# Four-axis palletizing robot arm

**Who and why**
- For packing firms that stack cartons by hand at the end of a line.
- Dealers sell, install and service it, so one fitter must be able to exchange parts on the customer's floor.

**What it must do**
- Carry 110 kg, gripper included, at 2.4 m from its centre.
- Swing ±165° at 145°/s. Turn the load ±300° at 400°/s.
- Keep the load level within 0.5° and return to a taught point within 0.5 mm.
- Come with a vacuum gripper for cartons from 300 × 400 mm, up to 30 kg. Dealers fit their own for heavier loads.
- At 2.0 m out, pick and place cartons whose tops lie 400 mm to 1.9 m above the floor.

**Where it works**
- Indoors, 5 to 45 °C, in carton dust, two shifts a day.
- Anchored to the floor within 1.2 × 1.2 m. Cable plugs may overhang.
- At most 1,500 kg complete, for the customer's forklift.

**What it must fit**
- Tool flange ISO 9409-1-125-6-M10.
- Our present cabinet: four 400 V servo drives and switched 24 V. Air at 6 bar.

**Safety and service**
- ISO 10218-1. The arm holds its load when power fails and can be freed by hand.
- A runaway swing ends on a mechanical stop.
- Any motor comes off without dismantling the arm.
- A replacement robot stands where the old one did, within 0.5 mm at full reach.

**Volume, cost and making**
- 800 a year. Works cost up to €20,000 without the cabinet.
- We mill, turn, grind, weld, bend sheet, paint and assemble. Suppliers offer forgings, iron and aluminium castings, extrusions, gears, rubber and plastic mouldings, electronics and drive parts.

# The design

## What 110 kg at 2.4 m asks

The load weighs 110 × 9.81 = 1,079 N. I split the reach into 260 mm from the waist axis to the shoulder, a 945 mm lower arm, a 1,025 mm upper arm and 220 mm from wrist to tool. The controller stops the arms at 155° between them, where shoulder and wrist are 1,923 mm apart: 260 + 1,923 + 220 = 2,403 mm.

The stack height sets the stand. The shoulder is 742.5 mm above the base and the cups hang 483 mm below the wrist. On an 850 mm pedestal the cups cover 346 to 2,223 mm above the floor at 2.0 m out. On the bare floor they would stop at 1,373 mm, short of the 1.9 m asked.

## Where the weight of the drives goes

| Choice | Option | Result at the brief's limits |
|---|---|---|
| Elbow drive | Motor and reducer at the elbow | The load's lever on the shoulder grows from 945 to 1,923 mm: 1,055 N m more, before the drive's own 74 kg. Too much for the shoulder drive |
| | **Crank at the shoulder and a parallel rod** | The drive stays on the frame |
| Level tool | Motor at the wrist | Must hold 1,079 × 0.22 = 237 N m and needs a fifth drive; the cabinet has four |
| | **Two levelling links** | No motor; the links' give tilts the tool slightly |
| Balance | Counterweight 0.5 m behind the shoulder | About 600 kg to balance 2,930 N m, which breaks the 1,500 kg limit |
| | **None** | The shoulder drive holds the arm |

Three parallelograms follow. Crank, rod and the upper arm's tail move the elbow. The lower link ties the frame to a bell crank on the elbow axis, and the upper link ties that to the wrist housing.

## Torque at each axis

Shoulder and elbow share one motor, reducer and gearbox cover. The elbow does not need that size, but one part number serves the cost aim and the dealers' stock. Outputs include 80% efficiency.

| Axis | Needed | Rated / peak output | Motor speed |
|---|---|---|---|
| Waist | about 1,470 kg m² to accelerate (estimate) | 1,920 / 5,120 N m | 3,443 of 3,500 rpm |
| Lower arm | 2,930 N m holding (estimate) | 3,120 / 6,840 N m | 3,135 of 3,500 rpm |
| Crank | 1,700 N m holding (estimate) | 3,120 / 6,840 N m | 3,420 of 3,500 rpm |
| Tool | a 110 kg, 600 × 400 mm load: 4.8 kg m² | 180 / 400 N m | 3,800 of 4,000 rpm |

The waist reaches full speed in 2.53 × 1,470 / 5,120 = 0.73 s at full reach. The lower arm has the least in hand, 6%. The shoulder motors' 32 N m brakes hold 32 × 171 = 5,470 N m at the joint.

Cycloidal reducers suit these joints because their own bearings carry the arm. Nine M16 screws on a 100 mm radius hold the crank. Even oily they slip only at about 9 × 137 kN × 0.08 × 0.1 m = 9.9 kN m, above the 6.84 kN m peak.

## Frame, arms and pivots

Two cheeks on the frame hold the shoulder reducers. The left one drives the lower arm, the right one the crank. The arm's right foot runs on a 200 × 250 mm bearing on the crank's hub, so the arm is held on both sides.

The arms are hollow, with walls of about 13 mm in the lower arm's shank and 9 to 10 mm in the upper arm's. Cables run inside. Welded boxes would need jigs and long weld runs for every arm; 800 a year pays for patterns instead.

The elbow, rod, link, bell crank and wrist pivots use taper roller bearings under preload, because play there shows at the tool. In all but the elbow the preload comes from a spacer ground to suit each pair. The elbow's is set by two nuts.

## Materials and processes

| Pieces | Material | Process and what it asks |
|---|---|---|
| Base, frame, covers, arms, crank, rod, links, bell crank, wrist housing | Ductile iron | Sand cast, then machined: draft, room for cores, stock on seats |
| Pedestal | S235 tube and plate | Sawn, laser-cut, welded; seats faced and dowel holes reamed after welding |
| Shafts, pins, sleeves | 42CrMo4 | Turned; running seats ground |
| Pinions | 16MnCr5 | Hobbed, case-hardened, ground |
| Spacers, cable tube, stop pin | S355 | Turned; spacers ground to length |
| Turning disc, pin washers | C45 | Turned |
| Connector box, brackets, cover plates | Sheet and plate steel | Laser-cut, bent where needed |
| Gripper plates and post | 6061-T6 | Laser-cut, milled or turned |
| Bumpers, button skin | NBR | Compression moulded |
| Gaskets | Foam | Die cut |
| Button guard; boards | Acetal; FR4 | Laser-cut; etched and populated |

## Stopping a runaway

A 40 mm S355 pin hangs from the frame and meets a lug on the base. It is soft so that it bends and is replaced, while the castings survive. Full speed at full reach carries ½ × 1,470 × 2.53² = 4.7 kJ. ISO 10218-1 has the stop tested without the brake, so the pin must take this alone. It reaches 28 mm below the lug's top, bends at 3.7 kN m and slips over at about 45°: 3.7 × 0.79 = 2.9 kJ.

Polyurethane buffers stop lower arm and crank 3° beyond their ranges, but only up to about 40°/s. Two rubber bumpers keep the arms from folding together.

## Gripper

Thirty-six 50 mm cups stand in three rows of twelve. A 300 × 400 mm carton in the middle covers at least 12 of them, whichever way it lies: 12 × 78 = 936 N against 294 N of weight. Check valves close the uncovered cups. Two dowels and four screws hold the gripper.

## Cables through a turning waist

The waist reducer is hollow, with a 92 mm bore tube for the cables. They are clamped on both sides of the axis at mid-swing, and the 400 mm that lie on the axis take the twist: 165° / 0.4 m = about 410° a metre. Fine-stranded single cores feed the motors for that reason. The harness is one piece from base to wrist, and a conduit loop feeds the gripper.

## Building and servicing it

1. Screw the waist reducer and stop pin under the frame, then lower the frame onto the base.
2. Join lower arm and crank and lower them between the cheeks. Push both reducers in from outside and close the covers.
3. Fit the motors, upper arm, rod, wrist and links, then gripper and harness.

Each motor sits outside on four screws and leaves with its pinion. The fitter props the arm first and drains a shoulder gearbox before opening it. Push buttons on the frame release single brakes.

A round dowel places the robot on the pedestal, and a diamond pin 919 mm away stops it turning. The robot can turn about the dowel, 460 mm from the waist axis, by the pin's ±0.025 mm of play: 0.025 × (2,403 + 460) / 919 = ±0.08 mm at full reach. A pin with ±0.075 mm would allow ±0.23 mm, and old and new robot could differ by 0.46 mm before the castings count. The closer pin bears only 0.18 mm of difference in spacing between the holes of pedestal and base, so these are reamed to within 0.1 mm of each other.

## Check against the brief

| Target | Verdict |
|---|---|
| 110 kg at 2.4 m | Reach met, 2,403 mm. Holding torque not shown: 6% in hand is too little on an estimate. It must be worked out from the drawn weights and the motor's rating at 45 °C; if it falls short, the shoulder drive must grow. Load test to come |
| Swing and tool turn | Met by the drives: ±165° at 145°/s, ±300° at 400°/s. The gripper's conduit loop at ±300° is to be tested |
| Level within 0.5° | Not met by the drawn tolerances: ISO 2768-m lets lower arm and lower link differ by 1.6 mm, upper arm and upper link by 2.4 mm. On levers of 313 and 284 mm that tilts the tool 0.29 + 0.48 = 0.77°. The estimate, 0.05° and 0.27° in the worst corner, needs closer hole spacings on the drawings; then to be tested |
| Return within 0.5 mm | To be tested |
| Cartons to 30 kg | Not met at full speed: the cups hold 3.2 times the weight at rest, but a full-speed swing at full reach adds 30 × 2.53² × 2.4 = 461 N sideways. That needs friction of 461 / (936 − 294) = 0.72; cardboard gives about 0.5. A start at peak torque needs 0.52 at any speed: carton and 15 kg gripper weigh 65 kg less than the full load, so it takes 30 × 2.4 × 5,120 / (1,470 − 65 × 2.4²) = 336 N. While the vacuum switch reports a carton, the controller therefore keeps the swing to 75°/s and 1.5 rad/s², at the cost of cycle time: 30 × 2.4 × 1.31² = 124 N outward and 30 × 2.4 × 1.5 = 108 N along the swing make 164 N, which needs friction of 164 / (936 − 294) = 0.26. The brake stops the swing harder than that, so a test with emergency stops must confirm these values or lower them. Lower arm and crank push the carton too: friction of 0.5 bears at most 0.5 × (936 − 294) = 321 N, or 321 / 30 = 10.7 m/s² from all axes together, and nothing limits their starts and stops yet. The same test must set their limits |
| Tops at 400 mm to 1.9 m | Met: 346 to 2,223 mm |
| Floor area | Met: 1,030 mm wide over the feet, about 1,160 mm deep with the connector sockets |
| 1,500 kg | Met: budget 1,240 kg; the drawn parts come to about 1,314 kg |
| Flange, cabinet, air | Flange met: six M10 on a 125 mm circle. Air met at 6 bar. Whether the four drives give the motors' 10, 12, 12 and 3 A is to be confirmed. The brake buttons need their own key-switched 24 V, with its battery, and the measuring board a serial link; both to be confirmed on the cabinet |
| Dust, temperature, two shifts | Pivots are sealed; endurance to be tested |
| Swing stop | Not met: the pin alone takes about 2.9 of 4.7 kJ. Pin, socket and lug must be redrawn for all of it and for what a motor still driving adds, then tested |
| Holding and hand release | Holding met by the brakes: 5,470 against 2,930 N m. The ejector's latching valve keeps the carton up only while air lasts; how long is to be tested. Hand release partly met: on the cabinet's 24 V supply alone the buttons would be dead when the mains fail. A 24 V, 7 Ah battery with its charger therefore comes with the robot, to go into the cabinet and feed them through the key switch: 7 / 2.8 = 2.5 h nominal with all four brakes released. Its place and wiring there are to be confirmed |
| ISO 10218-1 | Not met: the swing stop and the arm and crank buffers don't hold a runaway at full speed, see below. The rest is not yet shown |
| Motor exchange | Met; the small connector plate at the wrist comes off first, on two screws, to clear the wrist motor. A shoulder motor weighs 29 kg, above the 25 kg that ISO 11228-1 gives one fitter, so a lifting aid must still be chosen |
| Replacement within 0.5 mm | Not met by the drawn tolerances: the diamond pin alone allows ±0.08 mm, so old and new robot can differ by 2 × 0.08 = 0.16 mm, and the castings' own tolerances add to it. Each dowel hole in the base may lie 0.025 mm off its place, which turns the robot by up to 0.025 × 2,403 / 460 = 0.13 mm at full reach, or 0.26 mm between two robots. That leaves 0.5 − 0.16 − 0.26 = 0.08 mm for the play that the H7 holes add, the other castings and the zeroing. The general tolerance, ISO 2768-m, gives the lower arm's 945 mm alone ±0.8 mm. Each robot must therefore be measured on a dowelled plate at the works, and its own lengths and zero offsets loaded into the cabinet when it is exchanged. Whether the controller takes them is to be confirmed, and a test with two robots must show the 0.5 mm. The test must cover the zeroing too: an error at the waist's zero holes, 251 mm from the axis, grows 2,403 / 251 = 9.6 times at full reach |
| €20,000 | Not costed; suppliers' prices must settle it before release. Shared shoulder drives and castings serve it |

Weak spots, of which the first two stay open:
- The arm and crank buffers bear only about 40°/s. After a harder hit they need replacing and their lugs inspecting. A runaway crank arrives at 120°/s with (120 / 40)² = 9 times that energy, and the arm could break through onto someone. Shock absorbers sized for full speed must replace the buffers. They are longer than the 30 mm gaps that the buffers fill, so the lugs and the stops that meet them must be redrawn for their length and force; both add cost. Still to be worked out are the energy that each axis brings at full speed with 110 kg and its motor still driving, the stroke that takes it up, and the force on lugs and stops 178 mm from the shoulder axis. The absorbers are not in the model that follows, nor is the battery for the cabinet. The absorbers, the swing stop, the holding torque, the hole spacings, the suppliers' prices, the air hose, the battery's place in the cabinet, the test of the slower swing with the limits for lower arm and crank, and the measuring of each robot hold up its release.
- The air hose's rating for 410° a metre is unconfirmed. Its maker must confirm it, or a hose made for twisting take its place.
- The supplied gripper is for cartons; 110 kg at full speed needs a clamp or fork.

design.py (build123d, millimetres) builds the pieces and their assembly, and ends with product, the parts list, where each made piece names the folder of its shop programs. Its other words: bodies: what moves as one, the first standing still; joins: how the copies of a body hold; joints: a tree, each at 0 in the pose drawn; loops: pins that close a linkage; couples: gears, screws, belts and cables; order: each copy with the way it comes from, and how far; show: about six seconds of the product at work; stands: false if it is held, hung or bolted down; mounted: what a wall, door or bench holds; carries: the load of its use; yearly: how many are made in a year; spec: the ratings, loads, sizes and flows of such a product; drives: what moves each axis; tools: tool points with their payload; harnesses: wires and cables with their ends, holds and runs, cut to length; tolerances: datums, sizes and fits that matter, by piece. Part 1 of 5:

FILE: design.py
"""Four-axis palletizing robot, 110 kg at 2.4 m, on its pedestal, with a vacuum gripper."""

import math
from collections import namedtuple
from functools import cache

from build123d import *


# In each link x runs forward or along the link, y to the robot's left.
# An outline is a belt round circles (u, v, radius), counter-clockwise; a negative radius is a hollow corner.
# A row of a lofted limb is (x, y0, y1, z0, z1, corner radius). A turned profile is a list of (radius, z).

# Machined holes: kind is tap, drill, sunk (countersunk), ream, spot (flat floor) or bore; face is the way their mouths look.
Holes = namedtuple("Holes", "name kind face d depth spots pitch", defaults=[None])
COARSE = {3: 0.5, 4: 0.7, 5: 0.8, 6: 1, 8: 1.25, 10: 1.5, 12: 1.75, 16: 2, 24: 3}
WAYS = {"+X": (1, 0, 0), "-X": (-1, 0, 0), "+Y": (0, 1, 0), "-Y": (0, -1, 0), "+Z": (0, 0, 1), "-Z": (0, 0, -1)}


def polar(radius, angle):
    return radius * math.cos(math.radians(angle)), radius * math.sin(math.radians(angle))


def circle_of(count, radius, start=0.0):
    return [polar(radius, start + 360 * k / count) for k in range(count)]


def oblong(u0, u1, v0, v1, r):
    return [(u0 + r, v0 + r, r), (u1 - r, v0 + r, r), (u1 - r, v1 - r, r), (u0 + r, v1 - r, r)]


def swung(circles, angle):
    """These circles or points, turned about the origin."""
    c, s = polar(1, angle)
    return [(u * c - v * s, u * s + v * c, *rest) for u, v, *rest in circles]


def both_sides(name, kind, d, depth, x, half, z=0):
    return [Holes(name, kind, face, d, depth, [(x, s * half, z)]) for face, s in (("+Y", 1), ("-Y", -1))]


# ---- Axes
SHOULDER_OUT, SHOULDER_UP = 260, 742.5
LOWER_ARM, UPPER_ARM = 945, 1025
WRIST_OUT, WRIST_DOWN = 220, 251.5
CRANK, CRANK_DROOP = 425, 5.5
TAIL = polar(CRANK, 180 + CRANK_DROOP)
REAR_LEVER, FRONT_LEVER = (-280, 140), (220, 180)  # short sides of the two levelling parallelograms
AXIS_1, AXIS_2, AXIS_3 = 90, 32.5, 39
RANGE_1, RANGE_2, RANGE_3, RANGE_4 = (-165, 165), (-40, 85), (-20, 120), (-300, 300)
OVERRUN = 3  # axes 2 and 3 meet their buffers this far beyond their ranges

DRAFT, LEAD_IN, EDGE_BREAK = 1.5, 0.8, 0.4
PRESS, SHAFT_PRESS, TUBE_PRESS, BEARING_FIT, SLIDE = 0.04, 0.06, 0.08, 0.02, 0.04  # on the diameter of a shaft
SEAT_FIT, PILOT_FIT = 0.04, 0.05  # bored bearing seats are P7, the pilots of reducers and motors h7; seats over 100 are circle-milled
FLOAT_FIT, FLOAT = 0.08, 2  # the outer ring of a floating bearing slides in its F7 seat and stands off the floor
DRILL_POINT, TAP_RUN_OUT = 140, 3  # degrees; pitches drilled beyond a thread
O_RING, GROOVE_DEPTH, GROOVE_WIDTH, LIP_SQUEEZE = 3, 2.4, 4, 1
GASKET, WASHER = 2.5, 1.6  # closed-cell foam is squeezed down to the washers that lie in its holes
CLINCH = {4: (5.4, 7.9, 2), 5: (6.4, 8.7, 2), 6: (8.7, 11, 4)}  # self-clinching nuts: hole, outside, height
SUNK_HEAD = {10: 22.4, 12: 26.9}  # ISO 10642
DOWEL, BASE_DOWEL, GRIPPER_DOWEL = (10, 24), (16, 40), (10, 50)  # diameter, length
DIAMOND_LAND, DIAMOND_FLANK = 2, 30  # a pilot centres each reducer, so its dowel is a diamond pin that only clocks it: width of the lands, degrees
ZERO_PIN = 8  # each axis is mastered where a gauge pin enters the zero holes of both its links
BLANK_PLUG, PLUG_GRIP = (18, 5, 10, 8), 0.4  # head and shank: diameter, length

# ---- Bearings, seals, nuts and caps: bore, outside, width
LINK_BEARING, ROD_BEARING, BELL_BEARING, ELBOW_BEARING = (30, 55, 17), (40, 68, 19), (50, 90, 21.75), (60, 95, 23)
CRANK_BEARING, CENTRE_BEARING = (200, 250, 24), (120, 150, 16)
LINK_SEAL, ROD_SEAL, BELL_SEAL, ELBOW_SEAL, EAR_SEAL, WAIST_SEAL = (40, 55, 6), (50, 68, 8), (56, 90, 8), (60, 80, 8), (56, 110, 8), (100, 120, 12)
LINK_NUT, WRIST_NUT, BELL_NUT, ELBOW_NUT = (30, 45, 7), (40, 58, 9), (50, 70, 11), (60, 80, 11)  # DIN 981 KM6, KM8, KM10, KM12
NUT_PITCH = {30: 1.5, 40: 1.5, 50: 1.5, 60: 2}
SMALL_CAP, BELL_CAP, ELBOW_CAP = (72, 7), (90, 8), (110, 8)

# ---- Cycloidal reducers, from the output face toward the motor
Reducer = namedtuple("Reducer", "pins pin_circle pin_d throw module sun spur shift carrier_d bore journal_d post levels start body_d flange_d flange spigot_d top screws screw_circle screw_d output_d dowel")
# levels: top of the output flange, thickness of a disc, top of the carrier, the two faces of the spur gears; output_d and dowel: the screws and the dowel in the output face
WAIST_GEAR = Reducer(60, 181, 8, 2, 2, 78, 45, 0, 350, 110, 36, [(140, -48, 16), (140, 48, 16), (100, 0, 18)], (36, 17, 98, 102, 114), 6, 404, 448, (44, 69), 380, 97, 16, 212, 12, 12, (-158, 0))
ARM_GEAR = Reducer(40, 129, 8, 2, 1.5, 16, 68, 0.3, 244, 36, 30, [(96, -26, 12), (100, 0, 12), (96, 26, 12), (56, 0, 12)], (40, 17, 100, 104, 116), 10, 284, 325, (75, 97), 270, 109, 16, 152, 12, 12, (100, 0))
WRIST_GEAR = Reducer(40, 60, 4, 1, 1, 25, 35, 0, 108, 16, 14, [(42, -9, 6), (42, 9, 6), (26, 0, 5)], (26, 10, 62, 65, 73), 6, 180, 180, (30, 64), 130, 74, 12, 80, 8, 10, (-44, 0))
CASE_RIBS, CASE_BOSS, WRIST_ZERO = [(6, 16), (30, 38), (54, 62)], oblong(-16, 16, -101, -84, 5), -6  # on the wrist reducer; the boss reaches down beside the disc
BASE_SCREWS, ARM_SCREWS, DISC_SCREWS = circle_of(18, 158, 10), circle_of(18, 70, 10), circle_of(6, 30, 30)
CRANK_SCREWS = [polar(100, post + a) for post in (60, 180, 300) for a in (-15, 0, 15)]  # M16: oily, they slip at 9900 N m
FACE_RING, ARM_FACE_RINGS = 280, (170, 225)  # O-rings in the output faces; those of the arms lie either side of the through holes
CENTRE_TEETH, WAIST_PINION_TEETH, CENTRE_WHEEL, CENTRE_BORE = 160, 40, (122, 140), 106

# ---- Servo motors, from the flange face to the rear cover
Motor = namedtuple("Motor", "length across corner flange spigot_d screw_circle screw_d shaft_d nose socket_d socket key stator_d rotor_d bearing brake cover")
ARM_MOTOR = Motor(300, 176, 98, 24, 130, 100, 12, 35, 20, 20, 30, 6, 150, 94, (35, 72, 17), 46, 62)
WAIST_MOTOR = ARM_MOTOR._replace(length=245)
WRIST_MOTOR = Motor(185, 100, 57, 12, 80, 57.5, 8, 20, 14, 12, 20, 4, 84, 50, (20, 42, 12), 28, 48)
MOTOR_SPIGOT, PLUG_LENGTH, PLUG_PROUD, PLUG_PITCH = 9, 34, 16, 30
GLAND_PLATE, GLAND_SCREWS = oblong(-42, 42, -19, 19, 4), [(u * 36, v * 13) for u in (1, -1) for v in (1, -1)]
PLUG_SIZES = LARGE_PLUG, SMALL_PLUG = (28, 23), (21, 17)  # power and resolver: outside, thread
Pinion = namedtuple("Pinion", "motor module teeth shift reach width neck_d screw_d screw_length")  # reach: from the shaft's end
ARM_PINION = Pinion(ARM_MOTOR, ARM_GEAR.module, ARM_GEAR.sun, ARM_GEAR.shift, 56, 16, 20, 8, 100)
WAIST_PINION = Pinion(WAIST_MOTOR, WAIST_GEAR.module, WAIST_PINION_TEETH, 0, 63, 20, 32, 8, 110)
WRIST_PINION = Pinion(WRIST_MOTOR, WRIST_GEAR.module, WRIST_GEAR.sun, 0, 28, 10, 18, 4, 55)

# ---- Pedestal
PEDESTAL, PEDESTAL_WIDE, TOP_PLATE, TOP_PLATE_HOLE, PLATE_CORNER = 850, 920, 25, 420, 10
SEAT_LEVEL, SEAT_X, SEAT_Y = TOP_PLATE - 1, 152, (158, 368)  # four seats for the feet are faced after welding, out to the plate's edge
PLATE_LOW = PEDESTAL - SEAT_LEVEL
LEG, RAIL, BRACE, TUBE_WALL = 100, 80, 50, 5
FOOT, FOOT_THICK, ANCHOR_PITCH, ANCHOR_HOLE = 220, 15, 164, 22
LEG_AT, LEG_LENGTH = PEDESTAL_WIDE / 2 - LEG / 2 - 5, PLATE_LOW - FOOT_THICK
RAIL_LENGTH, BRACE_RUN = 2 * LEG_AT - LEG, 310
RAIL_LEVELS = (PLATE_LOW - RAIL / 2, 200)
REGULATOR_AT, REGULATOR_SCREW_PITCH, REGULATOR_OUT, REGULATOR_DOWN, REGULATOR_PORTS, PORT_REACH = 220, 30, 36, 105, 38, 22
REGULATOR_HOLES = [Holes("regulator screws", "tap", "-X", 6, 10, [(-PEDESTAL_WIDE / 2, REGULATOR_AT + s * REGULATOR_SCREW_PITCH / 2, TOP_PLATE / 2) for s in (1, -1)])]

# ---- Base
BASE_RIM, BASE_TOP, NECK_TOP, BASE_SEAT, BASE_WALL, BASE_REAR, FOOT_TOP = 12, 178, 230, 226, 18, -440, 45
BASE_PLAN, BASE_LEAN = [(0, 0, 358), (170, 0, 232)], 7
BASE_REAR_STOCK = 5.5
BASE_TUNNEL = oblong(BASE_REAR - BASE_REAR_STOCK, -200, -190, 190, 25)
BASE_FOOT = [(180, 185, 20), (365, 185, 20), (360, 287, 25), (312, 335, 25), (180, 340, 20)]
BASE_BUTTRESS = [(187, 192, 32), (350, 192, 32), (350, 285, 32), (310, 325, 32), (187, 325, 32)]
BASE_POCKET = [(308, 232, 24), (440, 232, 24), (440, 420, 24), (226, 420, 24), (226, 314, 24)]
BASE_NOTCH, NOTCH_FLOOR = [(300, -26, 14), (440, -62, 14), (440, 62, 14), (300, 26, 14)], 62
BASE_ARCH, ARCH_TOP = oblong(230, 450, -42, 42, 15), 36
NECK = [(0, 170), (222, 170), (222, BASE_TOP + 1), (210, 184), (204, 196)]
NECK_ROOM_R, NECK_CEILING, NECK_SPOT = 184, 192, 196
STOP_PAD, STOP_PAD_TOP, STOP_PAD_ANGLES = oblong(243, 330, -17, 17, 6), 189, [s * (37.5 + 15 * k) for s in (1, -1) for k in range(8)]
STOP_LUG, STOP_LUG_TOP = oblong(-325, -258, -47, 47, 10), 246
WAIST_ZERO, BASE_PLUG = (-251, 0), (*polar(290, STOP_PAD_ANGLES[3]), STOP_PAD_TOP)
BASE_BOLTS = [polar(400, corner + a) for corner in (45, 135, 225, 315) for a in (-7.5, 7.5)]
BASE_JACK_HOLES, BASE_DOWEL_HOLES = ([(sx * c, sy * c) for sx in (-1, 1) for sy in (-1, 1)] for c in (305, 325))
BASE_DOWELS = BASE_DOWEL_AT, BASE_PIN_AT = BASE_DOWEL_HOLES[1:3]
BASE_PIN_PLAY, BASE_PIN_ANGLE = 0.05, -45  # a round dowel places the base; the diamond pin opposite, its lands across the diagonal, only clocks it
PEDESTAL_HOLES = [*REGULATOR_HOLES, Holes("dowels", "ream", "+Z", BASE_DOWEL[0], TOP_PLATE, [(x, y, SEAT_LEVEL) for x, y in BASE_DOWELS])]
BASE_DRAIN, CABLE_GATE = (202, 0, 208), (130, 150)  # gate: half width, height
BASE_BRACKET = (-215, 0, BASE_TOP - BASE_WALL)
BOX_SCREWS = [(s * 152, z) for s in (1, -1) for z in (45, 140)]
EARTH_AT, EARTH_PITCH, EARTH_BLOCK, WASHER_SEAT = (-168, 92), 76, (3, 18), 4
EARTH_SCREWS = [(EARTH_AT[0], EARTH_AT[1] + s * EARTH_PITCH / 2) for s in (1, -1)]
OIL_GROOVE, OIL_GROOVE_DEEP = [(50, 0, 8), (125, 0, 8)], 4  # leads the oil under the reducer to the drain
TUBE_BORE, TUBE_TOP, TUBE_BUSH = 92, 422, (86, 8, 15)  # bush: bore, radius of its mouth, length in the tube

# ---- Cable brackets: a bent strip, its foot on z = 0 with two holes along x, its tongue up along z
BRACKET_WIDE, BRACKET_THICK, BRACKET_PITCH, BRACKET_TOE, BRACKET_HEEL = 20, 3, 38, -28, 38
SHORT_TONGUE, LONG_TONGUE, BRACKET_HOLE, TIE_BRIDGE, TIE_SLOT = 62, 110, 6.6, 6, 12
CLIP_DOWN, CLIP_BAND, CLIP_TAB = 28, 2, 12.5  # either side of axis 1 a clip on the tongue clamps the bundle

BASE_HOLES = [
    Holes("reducer seat", "bore", "+Z", WAIST_GEAR.carrier_d, NECK_TOP - BASE_SEAT, [(0, 0, NECK_TOP)]),
    Holes("cable tube seat", "bore", "+Z", WAIST_SEAL[0], 36, [(0, 0, BASE_SEAT)]),
    Holes("reducer screws", "drill", "+Z", 13.5, 38, [(x, y, BASE_SEAT) for x, y in BASE_SCREWS]),
    Holes("oil way", "drill", "+Z", 8, 16, [(*OIL_GROOVE[1][:2], BASE_SEAT - OIL_GROOVE_DEEP)]),
    Holes("washer seats", "spot", "+Z", 48, WASHER_SEAT, [(x, y, FOOT_TOP) for x, y in BASE_BOLTS]),
    Holes("holding-down bolts", "drill", "-Z", 25, FOOT_TOP + 1, [(x, y, 0) for x, y in BASE_BOLTS]),
    Holes("jacking threads", "tap", "-Z", 16, FOOT_TOP + 4, [(x, y, 0) for x, y in BASE_JACK_HOLES]),
    Holes("dowels", "ream", "-Z", BASE_DOWEL[0], FOOT_TOP + 1, [(x, y, 0) for x, y in BASE_DOWEL_HOLES]),
    Holes("reducer dowel", "ream", "+Z", DOWEL[0], DOWEL[1] / 2, [(*WAIST_GEAR.dowel, BASE_SEAT)]),
    Holes("zero hole", "ream", "+Z", ZERO_PIN, 12, [(*WAIST_ZERO, STOP_LUG_TOP)]),
    Holes("plugged hole", "drill", "+Z", BLANK_PLUG[2], 12, [BASE_PLUG]),
    Holes("screw seats", "spot", "-Z", 22, NECK_SPOT - NECK_CEILING + 2, [(x, y, NECK_CEILING - 2) for x, y in BASE_SCREWS]),
    Holes("bracket screws", "tap", "-Z", 6, 10, [(BASE_BRACKET[0], s * BRACKET_PITCH / 2 - 58, BASE_BRACKET[2]) for s in (1, -1)]),
    Holes("drain seat", "spot", "+X", 30, 8, [(BASE_DRAIN[0] + 8, 0, BASE_DRAIN[2])]),
    Holes("drain", "tap", "+X", 16, 14, [BASE_DRAIN], 1.5),
    Holes("drain way", "drill", "+X", 8, 80, [BASE_DRAIN]),
    Holes("box screws", "tap", "-X", 8, 14, [(BASE_REAR, y, z) for y, z in BOX_SCREWS]),
    Holes("earth screws", "tap", "-X", 6, 15, [(BASE_REAR, y, z) for y, z in EARTH_SCREWS]),
]

# ---- Connector box: welded shut, with a gasket under its plate and a grommet toward the base
BOX_REAR, BOX_HALF, BOX_LOW, BOX_HIGH, BOX_SHEET, BOX_LIP = -605, 300, 8, 194, 2.5, 22
BOX_FOAM, BOX_GAP, BOX_GROMMET, BUNDLE = 1.5, 1, (-30, 70), 25
BOX_MOUTH = BOX_REAR + 2 * BOX_SHEET + BOX_GAP  # the back of the box's frame
BOX_FACE, BOX_OPENING = oblong(-BOX_HALF, BOX_HALF, BOX_LOW, BOX_HIGH, 2), oblong(BOX_LIP - BOX_HALF, BOX_HALF - BOX_LIP, BOX_LOW + BOX_LIP, BOX_HIGH - BOX_LIP, 8)
PLATE_SCREWS = [(y, z) for y in range(-280, 281, 140) for z in (BOX_LOW + 13, BOX_HIGH - 13)]
POWER_AT, SIGNAL_AT, USER_AT, AIR_AT = (-210, 101), (-120, 140), (60, 110), (150, 80)  # y, z on the connector plate
PLATE_EARTH = (-258, 60)
POWER_CUT_OUT, POWER_SCREWS = (36, 112), [(u * 16, v * 65) for u in (1, -1) for v in (1, -1)]  # heavy-duty housing, size 24B
ROUND_THREAD, USER_THREAD, AIR_THREAD = 25, 16, 16

# ---- Frame, from the underside of the base; the cheeks' outlines are about the shoulder axis
FRAME_FACE = BASE_SEAT + WAIST_GEAR.flange[1]
TURRET = [(243, 349), (238, 354), (224, 357), (222, 404), (216, 410), (80, 416), (0, 416)]
CHAMBER = [(184, 378), (174, 390), (96, 392), (88, 384)]
CENTRE_SEAT, TURRET_TOP = 372, 416
WAIST_MOTOR_ANGLE, WAIST_MOTOR_FACE = 120, 430
WAIST_MOTOR_OUT = WAIST_GEAR.module * (CENTRE_TEETH + WAIST_PINION_TEETH) / 2
WAIST_MOTOR_AT = polar(WAIST_MOTOR_OUT, WAIST_MOTOR_ANGLE)
MOTOR_BOSS, MOTOR_BOSS_LOW, SUMP_R, SUMP_LOW, PINION_ROOM_R, PINION_ROOM_LOW = 92, 378, 62, 322, 49, 334
DECK_TOP, NOSE_LOW, NOSE_HALF = 438, 352, 78  # DECK_TOP: its pads
DECK = oblong(45, 386, 406, DECK_TOP - 1, 10)
DECK_BLOCK, DECK_BLOCK_HALF = oblong(250, 328, 420, 482, 6), 46
NOSE = [(170, NOSE_LOW + 12, 12), (352, NOSE_LOW + 12, 12), (372, 414, 12), (170, 414, 12)]
NOSE_POCKET, NOSE_WEB = oblong(205, 346, 372, 400, 8), 44
ZERO_LUG, ZERO_LUG_HALF = oblong(WAIST_ZERO[0] - 11, -230, 308, 346, 4), 14
CHEEK_IN, CHEEK_OUT, CHEEK_PARTING, CHEEK_BOSS_R, OUTPUT_FACE = 134, 195, 168, 168, 120
RIGHT_CHEEK = [(-214, -314, 10), (114, -314, 12), (0, 0, 170), (-30, 130, 42), (*REAR_LEVER, 46), (-720, -190, -494)]
LEFT_CHEEK = [(-138, -314, 10), (114, -314, 12), (0, 0, 170)]
CHEEK_BEVEL = [(-230, 390, 2), (-150, 390, 2), (-230, 470, 2)]  # y, z
BUTTRESS, BUTTRESS_IN = [(66, -312, 6), (112, -312, 6), (144, -104, 6), (130, -96, 6), (66, -150, 6)], 116
HORN_POCKET, HORN_FLOOR = [(-200, -270, 12), (-160, -270, 12), (0, 0, -182), (-160, 148, 14), (*REAR_LEVER, 34), (-720, -190, -506)], 182
LIFTING_LUG, LIFTING_EYE, LUG_SPAN = [(140, -110, 22), (160, 102, 34), (40, 140, 26)], (158, 100, 15), (152, 184)
CHEEK_PAD, CHEEK_PAD_SPAN = oblong(39, 81, 144, 186, 6), (139, 176)
CHEEK_RECESS, RECESS_FLOOR = [(-185, -288, 12), (100, -288, 12), (122, -168, 12), (0, 0, -186), (-190, -110, 12)], 150
CHEEK_WINDOW = [(-68, -258, 33), (32, -258, 33)]
BOARD_BAY, BAY_FACE = oblong(-128, 152, -328, -176, 18), 248.5
BAY_ROOM, BAY_FLOOR, BAY_GROMMET, GROMMET_HOLE, GROMMET_BORE = oblong(-108, 132, -308, -196, 10), 144, (-30, -252), 56, 17
BAY_SCREWS = [(x, z) for x in (-100, 12, 124) for z in (-318, -186)]
# End stops: a lug on each cheek carries two polyurethane buffers back to back, which dogs on the lower arm and the crank meet
END_BUFFER, END_STUD, END_RADIUS, END_LUG = (60, 30), (12, 20), 178, 44
ARM_LUG, ARM_LUG_IN, ARM_BUFFER_Y = oblong(-212, -145, -END_LUG, 0, 3), 52, 84
ARM_LUG_ROOT = [(-135, 70, 10), (-204, -8, 10), (-204, -36, 10), (-145, -130, 10)]
CRANK_LUG, CRANK_LUG_IN, CRANK_BUFFER_Y = oblong(-END_LUG / 2, END_LUG / 2, -212, -145, 3), -69, -101
ARM_BUFFERS = [("+Z", (-END_RADIUS, ARM_BUFFER_Y, 0)), ("-Z", (-END_RADIUS, ARM_BUFFER_Y, -END_LUG))]
CRANK_BUFFERS = [(face, (WAYS[face][0] * END_LUG / 2, CRANK_BUFFER_Y, -END_RADIUS)) for face in ("+X", "-X")]
ARM_ZERO = (60, 174)  # through both pads
STOP_PIN_AT, STOP_PIN_LENGTH = 288, 136
STOP_FACE, STOP_SPIGOT, STOP_BOSS_D, STOP_CORE_D = NOSE_LOW + 2, (40, 72), 74, 30
LOWER_LINK_FACE, LINK_BOSS_R = 222, 42
DECK_BRACKETS = [(112, -58), (228, 66)]
SPIGOT_SEAT = 30
CASE_SCREWS = circle_of(ARM_GEAR.screws, ARM_GEAR.screw_circle, 180 / ARM_GEAR.screws)
RING_SCREWS = circle_of(WAIST_GEAR.screws, WAIST_GEAR.screw_circle, 180 / WAIST_GEAR.screws)
FRAME_FILL, FRAME_PLUG = (-130, -70, 410), (40, 237, 318)
FRAME_EARTH = (165, -95, DECK_TOP)

FRAME_HOLES = [
    Holes("waist reducer seat", "bore", "-Z", WAIST_GEAR.spigot_d, SPIGOT_SEAT, [(0, 0, FRAME_FACE)]),
    Holes("centre bearing seat", "bore", "-Z", CENTRE_BEARING[1] + FLOAT_FIT, CENTRE_BEARING[2] + FLOAT, [(0, 0, CENTRE_SEAT)]),
    Holes("waist seal seat", "bore", "-Z", WAIST_SEAL[1], 28, [(0, 0, CENTRE_SEAT + CENTRE_BEARING[2] + FLOAT)]),
    Holes("ring screws", "tap", "-Z", 12, 23, [(x, y, FRAME_FACE) for x, y in RING_SCREWS]),
    Holes("stop pin face", "spot", "-Z", 48, 4, [(STOP_PIN_AT, 0, STOP_FACE - 4)]),
    Holes("stop pin seat", "bore", "-Z", *STOP_SPIGOT, [(STOP_PIN_AT, 0, STOP_FACE)]),
    Holes("stop pin screw", "tap", "-Z", 12, 23, [(STOP_PIN_AT, 0, STOP_FACE + STOP_SPIGOT[1])]),
    Holes("waist motor seat", "bore", "+Z", WAIST_MOTOR.spigot_d, MOTOR_SPIGOT + 2, [(*WAIST_MOTOR_AT, WAIST_MOTOR_FACE)]),
    Holes("waist motor screws", "tap", "+Z", 12, 24, [(WAIST_MOTOR_AT[0] + x, WAIST_MOTOR_AT[1] + y, WAIST_MOTOR_FACE) for x, y in circle_of(4, WAIST_MOTOR.screw_circle, WAIST_MOTOR_ANGLE + 45)]),
    Holes("filler seat", "spot", "+Z", 24, 8, [(*FRAME_FILL[:2], FRAME_FILL[2] + 8)]),
    Holes("filler", "tap", "+Z", 16, 24, [FRAME_FILL], 1.5),
    Holes("bracket screws", "tap", "+Z", 6, 12, [(x, y + s * BRACKET_PITCH / 2, DECK_TOP) for x, y in DECK_BRACKETS for s in (1, -1)]),
    Holes("earth screw", "tap", "+Z", 6, 17, [FRAME_EARTH]),
    *[Holes("buffer studs", "tap", face, END_STUD[0], END_LUG + 4, [(SHOULDER_OUT + x, y, SHOULDER_UP + z)]) for face, (x, y, z) in (ARM_BUFFERS[0], CRANK_BUFFERS[0])],
    Holes("waist zero hole", "ream", "+Z", ZERO_PIN, 40, [(*WAIST_ZERO, ZERO_LUG[2][1] + ZERO_LUG[2][2])]),
    *both_sides("arm zero hole", "ream", ZERO_PIN, 38, SHOULDER_OUT + ARM_ZERO[0], CHEEK_PAD_SPAN[1], SHOULDER_UP + ARM_ZERO[1]),
    Holes("plug seat", "spot", "+Y", BLANK_PLUG[0] + 2, 6, [(FRAME_PLUG[0], FRAME_PLUG[1] + 6, FRAME_PLUG[2])]),
    Holes("plugged hole", "drill", "+Y", BLANK_PLUG[2], 10, [FRAME_PLUG]),
    *both_sides("arm reducer seat", "bore", ARM_GEAR.body_d, SPIGOT_SEAT + 2, SHOULDER_OUT, CHEEK_OUT, SHOULDER_UP),
    *[Holes("case screws", "tap", face, 12, 24, [(SHOULDER_OUT + x, s * CHEEK_OUT, SHOULDER_UP + z) for x, z in CASE_SCREWS]) for face, s in (("+Y", 1), ("-Y", -1))],
    Holes("bay cover screws", "tap", "+Y", 6, 12, [(SHOULDER_OUT + x, BAY_FACE, SHOULDER_UP + z) for x, z in BAY_SCREWS]),
    Holes("link pin seat", "bore", "-Y", LINK_BEARING[0], 42, [(SHOULDER_OUT + REAR_LEVER[0], -LOWER_LINK_FACE, SHOULDER_UP + REAR_LEVER[1])]),
]

# ---- Gearbox cover, from its face on the reducer
COVER_FACE = OUTPUT_FACE + ARM_GEAR.flange[1]
COVER_FLANGE, COVER_HIGH, COVER_HUB_R, COVER_ROOM_R, COVER_ROOM, COVER_SPOT, OIL_PORT = 24, 81, 133, 121, 46, 6, 110
OIL_PORTS, COVER_RIB, COVER_RIB_TOP = [polar(OIL_PORT, a) for a in (0, 90, 180)], oblong(120, 158, -11, 11, 6), 44  # drain, level and filler
COVER_HOLES = [
    Holes("reducer pilot", "bore", "-Z", ARM_GEAR.spigot_d, 13, [(0, 0, 0)]),
    Holes("case screws", "drill", "-Z", 13, COVER_FLANGE + 1, [(x, y, 0) for x, y in CASE_SCREWS]),
    Holes("motor seat", "bore", "+Z", ARM_MOTOR.spigot_d, COVER_HIGH - COVER_ROOM + 1, [(0, 0, COVER_HIGH)]),
    Holes("screw seats", "spot", "+Z", 20, COVER_SPOT, [(x, y, COVER_FLANGE) for x, y in CASE_SCREWS]),
    Holes("motor screws", "tap", "+Z", 12, 24, [(x, y, COVER_HIGH) for x, y in circle_of(4, ARM_MOTOR.screw_circle, 45)]),
    Holes("oil plugs", "tap", "+Z", 16, 16, [(x, y, COVER_HIGH) for x, y in OIL_PORTS], 1.5),
    Holes("oil ways", "drill", "+Z", 10, 44, [(x, y, COVER_HIGH) for x, y in OIL_PORTS]),
]

# ---- Lower arm; +z is its back
LOWER_ROWS = [(0, -76, 112, -135, 135, 16), (80, -76, 112, -137, 110, 16), (150, -76, 111, -137, 66, 18), (220, -76, 110, -135, 45, 20), (400, -78, 108, -128, 40, 22),
              (550, -86, 112, -119, 45, 22), (700, -113, 128, -102, 57, 20), (820, -136, 139, -84, 65, 16), (LOWER_ARM, -140, 140, -66, 66, 14)]
LOWER_ROOM = [(165, -58, 94, -120, 40, 14), (220, -63, 97, -122, 31, 12), (400, -65, 95, -115, 27, 12), (550, -72, 99, -106, 32, 12),
              (700, -99, 114, -89, 44, 12), (760, -111, 121, -80, 48, 12)]
FOOT_R, FOOT_SPAN, FOOT_GAP, FOOT_HOLE_R = 140, (-80, OUTPUT_FACE + 4), (-30, 62), 52
FOOT_SLOT = [(-235, -175, 34), (34, -175, 34), (100, -128, -24), (166, -70, 34), (166, 0, 34), (165, 150, 34), (-235, 150, 34)]
LOWER_RIDGE = [(90, -9, 9, -135, -127, 3), (200, -9, 9, -139, -127, 3), (400, -9, 9, -131, -120, 3), (550, -9, 9, -121, -111, 3), (630, -9, 9, -109, -101, 3)]
# The dogs as they stand at their buffers, turned into the arm
ARM_DOGS, ARM_DOG_OUT = [swung([(-200, 36, 6), (-100, 36, 6), (-100, 90, 6), (-152, 104, 6), (-198, 62, 6)], RANGE_2[0] - OVERRUN - 90),
                         swung([(-196, -80, 6), (-165, -128, 6), (-20, -130, 6), (-20, -80, 6)], RANGE_2[1] + OVERRUN - 90)], 110
EAR_R, EAR_IN, EAR_OUT, ELBOW_SEAT = 71, 87, 146, 100
FORK_SLOT = [(620, -178, 50), (1016, -178, 50), (1016, 110, 50), (729, 110, 50), (729, 67, 50), (760, 2, -12)]
FORK_WALL = [(610, -168, 47), (900, -168, 47), (811, -20, 47)]
LOWER_WINDOW = [(450, -52, 24), (612, -36, 24), (612, -12, 24), (450, -28, 24)]
# The crank meets its bumpers at 19 degrees between the arms, the upper arm's tail its buffer at 160.5
CRANK_BUMPERS, TAIL_BUFFER = [(335, s * 42, 47) for s in (1, -1)], (522, -48, 41)
BUMPER_PAD, BUFFER_SEAT = 104, 6
LOWER_BRACKETS = [(455, 32, 24), (600, 32, 28)]  # on pads inside the back, at the two ends of the windows
LOWER_BRACKET_GRIP = 13
BUMPER, BUMPER_SCREW_PITCH, BUMPER_FLOOR = (84, 36, 40), 40, 10
BUMPER_SLEEVE_D, BUMPER_WASHER_D = 12, 18
BUFFER, BUFFER_STUD = (40, 12), 10

LOWER_ARM_HOLES = [
    Holes("reducer pilot", "bore", "+Y", ARM_GEAR.carrier_d, FOOT_SPAN[1] - OUTPUT_FACE, [(0, FOOT_SPAN[1], 0)]),
    Holes("reducer screws", "drill", "+Y", 13, 58, [(x, OUTPUT_FACE, z) for x, z in ARM_SCREWS]),
    Holes("crank bearing seat", "bore", "-Y", CRANK_BEARING[1] + FLOAT_FIT, CRANK_BEARING[2] + 2 + FLOAT, [(0, FOOT_SPAN[0], 0)]),
    Holes("screw seats", "spot", "-Y", 20, 5, [(x, FOOT_GAP[1] - 2, z) for x, z in ARM_SCREWS]),
    Holes("reducer dowel", "ream", "+Y", DOWEL[0], DOWEL[1] / 2, [(ARM_GEAR.dowel[0], OUTPUT_FACE, 0)]),
    Holes("zero hole", "ream", "+Y", ZERO_PIN, 10, [(x, LOWER_ROWS[2][2], z) for x, z in swung([ARM_ZERO], -90)]),
    *both_sides("elbow cap seat", "bore", ELBOW_CAP[0] - SEAT_FIT, EAR_OUT - ELBOW_SEAT - ELBOW_BEARING[2], LOWER_ARM, EAR_OUT),
    *both_sides("elbow bearing seat", "bore", ELBOW_BEARING[1] - SEAT_FIT, ELBOW_BEARING[2], LOWER_ARM, ELBOW_SEAT + ELBOW_BEARING[2]),
    *both_sides("elbow seal seat", "bore", ELBOW_SEAL[1], ELBOW_SEAT - EAR_IN + 1, LOWER_ARM, ELBOW_SEAT),
    Holes("bumper screws", "tap", "+Z", 6, 12, [(x + s * BUMPER_SCREW_PITCH / 2, y, z) for x, y, z in CRANK_BUMPERS for s in (1, -1)]),
    Holes("buffer seat", "spot", "+Z", BUFFER[0] + 2, BUFFER_SEAT, [(*TAIL_BUFFER[:2], TAIL_BUFFER[2] + BUFFER_SEAT)]),
    Holes("buffer stud", "tap", "+Z", 8, 16, [TAIL_BUFFER]),
    Holes("bracket screw seats", "spot", "+Z", 14, 10, [(x, y + s * BRACKET_PITCH / 2, z + LOWER_BRACKET_GRIP + 10) for x, y, z in LOWER_BRACKETS for s in (1, -1)]),
    Holes("bracket screws", "drill", "+Z", 6.6, LOWER_BRACKET_GRIP + 1, [(x, y + s * BRACKET_PITCH / 2, z + LOWER_BRACKET_GRIP) for x, y, z in LOWER_BRACKETS for s in (1, -1)]),
]

# ---- Crank; +z looks away from the lower arm
FORK_IN, FORK_OUT, FORK_R, ROD_PIN_D = 36, 64, 51, 50
CRANK_ROWS = [(70, -120, -88, -108, 108, 8), (150, -121, -87, -70, 96, 8), (190, -121, -82, -50, 90, 8), (240, -113, -30, -44, 82, 10), (290, -92, 38, -45, 72, 10),
              (335, -70, 59, -46, 63, 10), (380, -61, 60, -47, 54, 10), (CRANK, -60, 60, -47, 47, 10)]
CRANK_HUB_R, CRANK_HUB, CRANK_BORE, CRANK_FACE_R = 136, (-OUTPUT_FACE - 4, -84), 164, 145
CRANK_SHOULDER_D, CRANK_JOURNAL = 212, (FOOT_SPAN[0] + 2, FOOT_SPAN[0] + 2 + CRANK_BEARING[2])
CRANK_JOURNAL_D = CRANK_BEARING[0] + 0.05  # the top of k7: the inner ring is tight, as the outer one slides
CRANK_ANGLE = 180 + CRANK_DROOP  # where it points with axis 3 at zero
# A plate behind the web stiffens it and runs out into the two dogs, which are given as they stand at their buffers
CRANK_PLATE, CRANK_PLATE_SPAN = [(30, -120, 10), (185, -76, 10), (262, -30, 10), (262, 8, 10), (205, 28, -10), (30, 120, 10)], (-129, -85)
CRANK_DOGS = [swung([(-58, -100, 6), (-160, -100, 6), (-128, -160, 6), (-84, -200, 6), (-58, -200, 6)], RANGE_3[0] - OVERRUN - CRANK_ANGLE),
              swung([(58, -200, 6), (84, -200, 6), (134, -138, 6), (124, -30, 6), (58, -90, 6)], RANGE_3[1] + OVERRUN - CRANK_ANGLE)]
CRANK_LAND = CRANK_PLATE_SPAN[0] + 0.5  # the parting ridge is skimmed off
CRANK_SLOT = oblong(CRANK - 72, CRANK + 90, -FORK_IN, FORK_IN, 10)
CRANK_RELIEF = [(205, -85, 26), (400, -85, 26), (400, 6, 26), (205, -48, 26)]  # clears the rod at full stretch
CRANK_POCKETS = [([(205, -100, 8), (268, -82, 8), (268, -22, 8)], 20), ([(300, -62, 8), (330, -48, 8), (330, 34, 8), (300, 20, 8)], 32)]  # with their floors
CRANK_HOLES = [
    Holes("reducer pilot", "bore", "-Y", ARM_GEAR.carrier_d, -CRANK_HUB[0] - OUTPUT_FACE, [(0, CRANK_HUB[0], 0)]),
    Holes("reducer screws", "tap", "-Y", 16, 24, [(x, -OUTPUT_FACE, z) for x, z in CRANK_SCREWS]),
    Holes("reducer dowel", "ream", "-Y", DOWEL[0], DOWEL[1] / 2, [(ARM_GEAR.dowel[0], -OUTPUT_FACE, 0)]),
    Holes("zero hole", "ream", "-Y", ZERO_PIN, 16, [(x, CRANK_PLATE_SPAN[0], z) for x, z in swung([ARM_ZERO], -CRANK_ANGLE)]),
    *both_sides("rod pin seat", "bore", ROD_PIN_D, FORK_OUT - FORK_IN + 2, CRANK, FORK_OUT),
]

# ---- Parallel rod and levelling links, each about its own middle plane
ROD_EYE_R, ROD_EYE_HALF, ROD_LIP, LIP_D = 50, 33, 3, 62
ROD_END = [(0, -28, 28, -45, 45, 10), (70, -25, 25, -31, 31, 10), (150, -22, 22, -23, 23, 9), (300, -22, 22, -23, 23, 9)]
LINK_EYE_R, LINK_EYE_HALF, LINK_GAP, LINK_COLLAR, LINK_LIP = 44, 28, 2, 9, 3
UPPER_LINK_END = [(0, -22, 22, -39, 39, 8), (65, -17, 17, -28, 28, 7), (150, -14, 14, -19, 19, 6), (300, -14, 14, -19, 19, 6)]
LOWER_LINK_END = [(0, -22, 22, -38, 40, 8), (80, -17, 17, 2, 66, 8), (190, -15, 15, 43, 92, 8), (300, -15, 15, 49, 95, 8)]
UPPER_LINK_FLUTE = [(120, 0, 8), (UPPER_ARM - 120, 0, 8)]
UPPER_LINK_FACE = 140
LINK_SPIGOT = 38
ROD_HOLES = [hole for x in (0, LOWER_ARM) for hole in (*both_sides("bearing seat", "bore", ROD_BEARING[1] - SEAT_FIT, ROD_EYE_HALF - ROD_LIP, x, ROD_EYE_HALF),
                                                      Holes("lip", "bore", "+Y", LIP_D, 2 * ROD_LIP + 1, [(x, ROD_LIP, 0)]))]


def link_eye(x, s):
    """The seats of a link's eye whose cap is on side s."""
    cap, root = ("+Y", "-Y")[::s]
    inner = LINK_COLLAR - LINK_GAP + LINK_BEARING[2]
    outer = 2 * LINK_EYE_HALF - inner - LINK_LIP
    return [Holes("cap seat", "bore", cap, SMALL_CAP[0] - SEAT_FIT, SMALL_CAP[1], [(x, s * LINK_EYE_HALF, 0)]),
            Holes("outer bearing seat", "bore", cap, LINK_BEARING[1] - SEAT_FIT, outer - SMALL_CAP[1], [(x, s * (LINK_EYE_HALF - SMALL_CAP[1]), 0)]),
            Holes("lip", "bore", cap, 49, LINK_LIP + 1, [(x, s * (LINK_EYE_HALF - outer), 0)]),
            Holes("inner bearing seat", "bore", root, LINK_BEARING[1] - SEAT_FIT, inner, [(x, -s * LINK_EYE_HALF, 0)])]


LOWER_LINK_HOLES = link_eye(0, -1) + link_eye(LOWER_ARM, -1)
UPPER_LINK_HOLES = link_eye(0, 1) + link_eye(UPPER_ARM, -1)

# ---- Upper arm
UPPER_ROWS = [(TAIL[0], -60, 60, -87, 6, 10), (-340, -63, 63, -48, 54, 12), (-250, -68, 68, -4, 106, 12), (-160, -74, 74, 12, 153, 14), (-90, -78, 78, -12, 172, 14), (-20, -79, 79, -56, 175, 14),
              (60, -79, 79, -50, 168, 14), (150, -78, 78, -24, 159, 14), (280, -75, 75, 10, 146, 14), (600, -66, 66, -2, 116, 14), (800, -60, 60, -18, 92, 14),
              (950, -55, 55, -37, 64, 12), (UPPER_ARM, -54, 54, -46, 46, 12)]
UPPER_ROOM = [(-385, -28, 28, -52, 8, 8), (-330, -36, 36, -30, 46, 8), (-250, -40, 40, 9, 93, 8), (-160, -42, 42, 24, 141, 8), (-90, -52, 52, 2, 161, 8), (-20, -68, 68, -38, 165, 8),
              (60, -69, 69, -36, 158, 8), (150, -68, 68, -13, 149, 8), (280, -65, 65, 20, 136, 8), (600, -57, 57, 7, 107, 8), (800, -51, 51, -9, 83, 8), (955, -46, 46, -28, 54, 8)]
ELBOW_HUB_R, ELBOW_HUB_HALF, CABLE_SLOT_HALF, ELBOW_SPIGOT = 66, 84, 32, (50, 25)
TIP_R, TIP_HALF, TIP_SEAT = 51, 58, 29
HUB_TIE_R = 22  # joins the two bosses of the hub, and feeds the lower one in the mould
ELBOW_SLOT = [(-85, -100, 22), (165, -100, 22), (165, 60, 22), (-85, 60, 22)]
TAIL_SLOT = [(-500, -120, 20), (-300, -120, 20), (-310, -42, 20), (-385, 40, 20), (-500, 40, 20)]
TIP_SLOT = [(890, -67, 18), (950, -67, 18), (962, 97, 16), (951, 97, 16), (915, 40, -20), (890, 0, 18)]
TAIL_RECESS, TAIL_RECESS_FLOOR = [(-335, 8, 13), (-150, 80, 22), (-240, 62, 18)], 56
UPPER_WINDOWS = [[(66, 106, 21), (214, 96, 21)], [(610, 57, 20), (692, 50, 20)], [(858, 28, 18), (936, 19, 18)]]
TOP_WINDOW = (690, 825, 38)  # from, to, half width
UPPER_BRACKETS, UPPER_BRACKET_GRIP = [(275, -62, 80), (745, -49, 38)], 11  # on pads inside the right wall
UPPER_ARM_HOLES = [
    *both_sides("elbow shaft seat", "bore", ELBOW_SPIGOT[0], ELBOW_SPIGOT[1] + 1, 0, ELBOW_HUB_HALF),
    *both_sides("elbow shaft screw", "tap", 16, 30, 0, ELBOW_HUB_HALF - ELBOW_SPIGOT[1] - 1),
    *both_sides("rod pin seat", "bore", ROD_PIN_D, FORK_OUT - FORK_IN + 2, TAIL[0], FORK_OUT, TAIL[1]),
    *both_sides("wrist bearing seat", "bore", ROD_BEARING[1] - SEAT_FIT, TIP_HALF - TIP_SEAT, UPPER_ARM, TIP_HALF),
    *both_sides("spacer seat", "bore", LIP_D, TIP_SEAT + 1, UPPER_ARM, TIP_SEAT),
    Holes("bracket screw seats", "spot", "-Y", 14, 6, [(x, y - UPPER_BRACKET_GRIP - 6, z + s * BRACKET_PITCH / 2) for x, y, z in UPPER_BRACKETS for s in (1, -1)]),
    Holes("bracket screws", "drill", "-Y", 6.6, UPPER_BRACKET_GRIP + 1, [(x, y - UPPER_BRACKET_GRIP, z + s * BRACKET_PITCH / 2) for x, y, z in UPPER_BRACKETS for s in (1, -1)]),
    Holes("equipment threads", "tap", "+Y", 10, 18, [(x, -y + UPPER_BRACKET_GRIP + 4, z + s * BRACKET_PITCH / 2) for x, y, z in UPPER_BRACKETS for s in (1, -1)]),
]

# ---- Bell crank, about the elbow axis
BELL_HUB_R, BELL_HUB, BELL_RIM, BELL_WEB, BELL_PARTING = 59, (-252, -149), (-221, -201), (-216, -206), -211
BELL_PLATE = [(0, 0, 52), (*FRONT_LEVER, 36), (*REAR_LEVER, 36)]
BELL_POCKETS = [[(-62, 62, 10), (-22, 80, 10), (-22, 165, 10), (-205, 148, 10), (-205, 108, 10)], [(60, 58, 10), (155, 140, 10), (150, 180, 10), (22, 169, 10), (22, 80, 10)]]
BELL_REAR_BOSS, BELL_FRONT_BOSS = (-LOWER_LINK_FACE, -HORN_FLOOR), (-240, -UPPER_LINK_FACE - 2 * LINK_EYE_HALF - 2 * LINK_GAP)
BELL_CONES = (160, 224)  # the backs of its two bearings' inner rings
BELL_CRANK_HOLES = [
    Holes("inner bearing seat", "bore", "+Y", BELL_BEARING[1] - SEAT_FIT, BELL_CONES[0] + BELL_BEARING[2] + BELL_HUB[1], [(0, BELL_HUB[1], 0)]),
    Holes("outer bearing seat", "bore", "-Y", BELL_BEARING[1] - SEAT_FIT, BELL_BEARING[2] - BELL_CONES[1] - BELL_HUB[0], [(0, BELL_HUB[0], 0)]),
    Holes("front pin seat", "bore", "+Y", LINK_BEARING[0], 42, [(FRONT_LEVER[0], BELL_FRONT_BOSS[1], FRONT_LEVER[1])]),
    Holes("rear pin seat", "bore", "-Y", LINK_BEARING[0], 42, [(REAR_LEVER[0], BELL_REAR_BOSS[0], REAR_LEVER[1])]),
]

# ---- Wrist housing, about the wrist pivot
WRIST_CARRIER, WRIST_MOTOR_FACE = -214, -108
WRIST_FACE = WRIST_CARRIER + WRIST_GEAR.flange[1]
WRIST_SIDE = [(0, 0, 44), (128, -126, 20), (345, -136, 10), (345, -122, 10), (300, -40, -72), (204, -10, 20)]
WRIST_PLAN = [(WRIST_OUT, 0, 102), (-80, 92, 10), (-80, -92, 10)]
WRIST_EAR_R, WRIST_EAR_IN, WRIST_EAR_OUT, WRIST_EAR_SEAT, BOWL_R = 48, 62, 122, 100, 80
WRIST_ROOM = [(-80, -180, 14), (96, -180, 14), (124, -122, -10), (380, -98, 14), (380, 80, 14), (-80, 80, 14)]
WRIST_HORN, WRIST_HORN_SPAN, HORN_PARTING, HORN_BOSS_IN = [(20, 0, 24), (130, -12, 22), (205, 0, 24), (*FRONT_LEVER, 38), (92, 98, -72)], (-118, -92), -100, -90
HORN_PAD, HORN_PAD_FACE, HORN_SCREWS = (45, 125), 274, [(-105, 62), (-105, 108)]
WRIST_CASE_SCREWS = circle_of(WRIST_GEAR.screws, WRIST_GEAR.screw_circle, 180 / WRIST_GEAR.screws)
WRIST_BRACKETS, WRIST_BRACKET_GRIP = [(-1, 91, -75, 240), (1, 69, -50, 0)], 36  # side, x, z, angle
WRIST_FILL = (WRIST_OUT + 100, 0, -129)
WRIST_HOUSING_HOLES = [
    *both_sides("cap seat", "bore", SMALL_CAP[0] - SEAT_FIT, WRIST_EAR_OUT - WRIST_EAR_SEAT, 0, WRIST_EAR_OUT),
    *both_sides("wrist shaft seat", "bore", ROD_PIN_D, WRIST_EAR_SEAT - WRIST_EAR_IN + 1, 0, WRIST_EAR_SEAT),
    Holes("link pin seat", "bore", "-Y", LINK_BEARING[0], UPPER_LINK_FACE + HORN_BOSS_IN + 1, [(FRONT_LEVER[0], -UPPER_LINK_FACE, FRONT_LEVER[1])]),
    *[Holes(name, kind, "+Y" if side > 0 else "-Y", d, depth, [(x + u, side * (WRIST_EAR_IN + WRIST_BRACKET_GRIP + above), z + v) for u, v in circle_of(2, BRACKET_PITCH / 2, angle)])
      for side, x, z, angle in WRIST_BRACKETS for name, kind, d, depth, above in (("bracket screw seats", "spot", 14, 6, 6), ("bracket screws", "drill", 6.6, WRIST_BRACKET_GRIP + 1, 0))],
    Holes("reducer seat", "bore", "-Z", WRIST_GEAR.spigot_d, 11, [(WRIST_OUT, 0, WRIST_FACE)]),
    Holes("gear room", "bore", "-Z", 100, 5, [(WRIST_OUT, 0, WRIST_FACE + 11)]),
    Holes("motor seat", "bore", "+Z", WRIST_MOTOR.spigot_d, 28, [(WRIST_OUT, 0, WRIST_MOTOR_FACE)]),
    Holes("case screws", "tap", "-Z", 8, 19, [(WRIST_OUT + x, y, WRIST_FACE) for x, y in WRIST_CASE_SCREWS]),
    Holes("motor screws", "tap", "+Z", 8, 16, [(WRIST_OUT + x, y, WRIST_MOTOR_FACE) for x, y in circle_of(4, WRIST_MOTOR.screw_circle, 45)]),
    Holes("plate screws", "tap", "+X", 8, 15, [(HORN_PAD_FACE, y, z) for y, z in HORN_SCREWS]),
    Holes("filler seat", "spot", "+X", 22, 4, [(WRIST_FILL[0] + 4, *WRIST_FILL[1:])]),
    Holes("filler", "tap", "+X", 16, 14, [WRIST_FILL], 1.5),
    Holes("oil way", "drill", "+X", 8, 64, [WRIST_FILL]),
]
WRIST_PLATE = [(-194, -14, 6), (-146, -14, 6), (-134, 40, -6), (34, 52, 6), (34, 134, 6), (-124, 134, 6), (-136, 114, -6), (-194, 102, 6)]  # y, z
WRIST_PLATE_THICK, WRIST_AIR_AT, WRIST_USER_AT, WRIST_SPARE_AT, WRIST_CLIP_AT = 4, (-172, 4), (-172, 44), (-172, 84), (8, 118)

# ---- Turning disc, from the tool face up: ISO 9409-1-125-6-M10, with its 160 h8 rim and 80 H7 recess
DISC_D, DISC_RIM, TOOL_RECESS = 160, 4, (80, 8)
DISC_THICK = WRIST_CARRIER + WRIST_DOWN
TOOL_SCREWS, TOOL_DOWEL = circle_of(6, 62.5, 30), (62.5, 0)

DISC = [(TOOL_RECESS[0] / 2 + 1, 0), (DISC_D / 2 - 1, 0), (DISC_D / 2, 1), (DISC_D / 2, DISC_THICK + DISC_RIM - 1), (DISC_D / 2 - 1, DISC_THICK + DISC_RIM),
        (WRIST_GEAR.carrier_d / 2 + 1, DISC_THICK + DISC_RIM), (WRIST_GEAR.carrier_d / 2, DISC_THICK + DISC_RIM - 1), (WRIST_GEAR.carrier_d / 2, DISC_THICK),
        (12.5, DISC_THICK), (12.5, TOOL_RECESS[1]), (TOOL_RECESS[0] / 2, TOOL_RECESS[1]), (TOOL_RECESS[0] / 2, 1)]
DISC_SPOT = 19.5
DISC_HOLES = [
    Holes("screw seats", "spot", "-Z", 17, DISC_SPOT - TOOL_RECESS[1], [(x, y, TOOL_RECESS[1]) for x, y in DISC_SCREWS]),
    Holes("reducer screws", "drill", "-Z", 10.5, DISC_THICK - DISC_SPOT + 1, [(x, y, DISC_SPOT) for x, y in DISC_SCREWS]),
    Holes("tool screws", "tap", "-Z", 10, 20, [(x, y, 0) for x, y in TOOL_SCREWS]),
    Holes("tool dowel", "ream", "-Z", 10, 12, [(*TOOL_DOWEL, 0)]),
    Holes("reducer dowel", "ream", "+Z", DOWEL[0], DOWEL[1] / 2, [(*WRIST_GEAR.dowel, DISC_THICK)]),
    Holes("zero hole", "ream", "-Y", ZERO_PIN, 8, [(0, -DISC_D / 2, DISC_THICK + WRIST_ZERO)]),
]

# ---- Gripper, from the tool face down
POST_HIGH, POST_D, POST_FLANGE, POST_BORE, POST_SCREWS = 120, 100, 14, 25, [(u * 26, v * 22) for u in (1, -1) for v in (1, -1)]
# The gripper goes on whole: two dowels locate it, four screws from above hold it under the post's plate
POST_PLATE, POST_PLATE_THICK, GRIPPER_CLIP_AT = oblong(-50, 50, -145, 145, 12), 12, (38, -70)
GRIPPER_DOWELS, GRIPPER_SCREWS, DOWEL_IN_POST = [(26, 0), (-26, 0)], [(u * 26, v * 130) for u in (1, -1) for v in (1, -1)], 16
POST = [(POST_BORE / 2, -POST_HIGH), (POST_D / 2 - 1, -POST_HIGH), (POST_D / 2, 1 - POST_HIGH), (POST_D / 2, -POST_FLANGE), (DISC_D / 2 - 1, -POST_FLANGE), (DISC_D / 2, 1 - POST_FLANGE),
        (DISC_D / 2, -1), (DISC_D / 2 - 1, 0), ((TOOL_RECESS[0] - SLIDE) / 2, 0), ((TOOL_RECESS[0] - SLIDE) / 2, 5), (TOOL_RECESS[0] / 2 - 1, 6), (POST_BORE / 2, 6)]
POST_HOLES = [
    Holes("tool screws", "drill", "+Z", 11, POST_FLANGE + 1, [(x, y, 0) for x, y in TOOL_SCREWS]),
    Holes("tool dowel", "ream", "+Z", 10, POST_FLANGE + 1, [(*TOOL_DOWEL, 0)]),
    Holes("plate screws", "tap", "-Z", 10, 24, [(x, y, -POST_HIGH) for x, y in POST_SCREWS]),
    Holes("gripper dowels", "ream", "-Z", GRIPPER_DOWEL[0], DOWEL_IN_POST, [(x, y, -POST_HIGH) for x, y in GRIPPER_DOWELS]),
]
POST_PLATE_HOLES = [
    Holes("post screws", "sunk", "-Z", 11, POST_PLATE_THICK + 1, [(x, y, 0) for x, y in POST_SCREWS]),
    Holes("gripper screws", "drill", "-Z", 9, POST_PLATE_THICK + 1, [(x, y, 0) for x, y in GRIPPER_SCREWS]),
    Holes("clip screw", "tap", "-Z", 6, POST_PLATE_THICK + 2, [(*GRIPPER_CLIP_AT, 0)]),
    Holes("gripper dowels", "ream", "-Z", GRIPPER_DOWEL[0], POST_PLATE_THICK + 1, [(x, y, 0) for x, y in GRIPPER_DOWELS]),
]
GRIPPER, LID, MANIFOLD = oblong(-84, 84, -320, 320, 8), 8, 22
CUP_D, CUP_HIGH, CUP_PITCH, CUP_ROWS, CUPS_IN_ROW = 50, 68, 52, 3, 12
CUPS = [((i - (CUP_ROWS - 1) / 2) * CUP_PITCH, (k - (CUPS_IN_ROW - 1) / 2) * CUP_PITCH) for i in range(CUP_ROWS) for k in range(CUPS_IN_ROW)]
PIPE_THREAD, PIPE_PITCH = 13.157, 1.337  # G1/4
CHANNEL_WIDE, CHANNEL_DEEP, ROW_END = 16, 8, CUPS[-1][1]
CHANNELS = [((x, -ROW_END), (x, ROW_END)) for x in (-CUP_PITCH, 0, CUP_PITCH)] + [((4 - CUP_PITCH, y), (CUP_PITCH - 4, y)) for y in (CUP_PITCH / 2 - ROW_END, ROW_END - CUP_PITCH / 2)]
LID_SCREWS = [(x, y) for x in (-74, 74) for y in range(-310, 311, 124)]
EJECTOR, EJECTOR_AT, EJECTOR_SCREW_PITCH = (44, 96, 33), (26, 253), 44
VACUUM_PORT = (-CUP_PITCH, -ROW_END)
MANIFOLD_HOLES = [
    Holes("cup threads", "tap", "-Z", PIPE_THREAD, MANIFOLD - CHANNEL_DEEP + 3, [(x, y, 0) for x, y in CUPS], PIPE_PITCH),
    Holes("gripper screws", "tap", "+Z", 8, MANIFOLD + 3, [(x, y, MANIFOLD) for x, y in GRIPPER_SCREWS]),
    Holes("gripper dowels", "ream", "+Z", GRIPPER_DOWEL[0], MANIFOLD + 1, [(x, y, MANIFOLD) for x, y in GRIPPER_DOWELS]),
    Holes("lid screws", "tap", "+Z", 6, 14, [(x, y, MANIFOLD) for x, y in LID_SCREWS]),
]
LID_HOLES = [
    Holes("gripper screws and dowels", "drill", "+Z", 10.5, LID + 1, [(x, y, LID) for x, y in GRIPPER_SCREWS + GRIPPER_DOWELS]),
    Holes("lid screws", "drill", "+Z", 6.6, LID + 1, [(x, y, LID) for x, y in LID_SCREWS]),
    Holes("ejector screws", "tap", "+Z", 6, LID + 2, [(EJECTOR_AT[0], EJECTOR_AT[1] + s * EJECTOR_SCREW_PITCH / 2, LID) for s in (1, -1)]),
    Holes("vacuum port", "tap", "+Z", PIPE_THREAD, LID + 3, [(*VACUUM_PORT, LID)], PIPE_PITCH),
]
CONDUIT = 27

# ---- Boards behind the bay cover, placed about the shoulder axis
BAY_COVER, STANDOFF, BOARD = 3, 10, 1.6
MEASURING_BOARD, MEASURING_AT = (130, 96), (-36, -252)
BRAKE_BOARD, BRAKE_AT, BUTTONS, BUTTON_HOLE = (90, 50), (81, -277), [(x, -14) for x in (-27, -9, 9, 27)], 14
BATTERY, BATTERY_AT, BATTERY_STUD_PITCH = (62, 36, 20), (81, -224), 76
SWITCH_HIGH, PLUNGER_GAP, PLUNGER_R, KEY_R, KEY_HIGH, SKIN = 5, 0.8, 3, 4, 3, 1
BUTTON_SKIN = [(BRAKE_AT[0] + s * 40, BRAKE_AT[1] + BUTTONS[0][1], 17) for s in (-1, 1)]
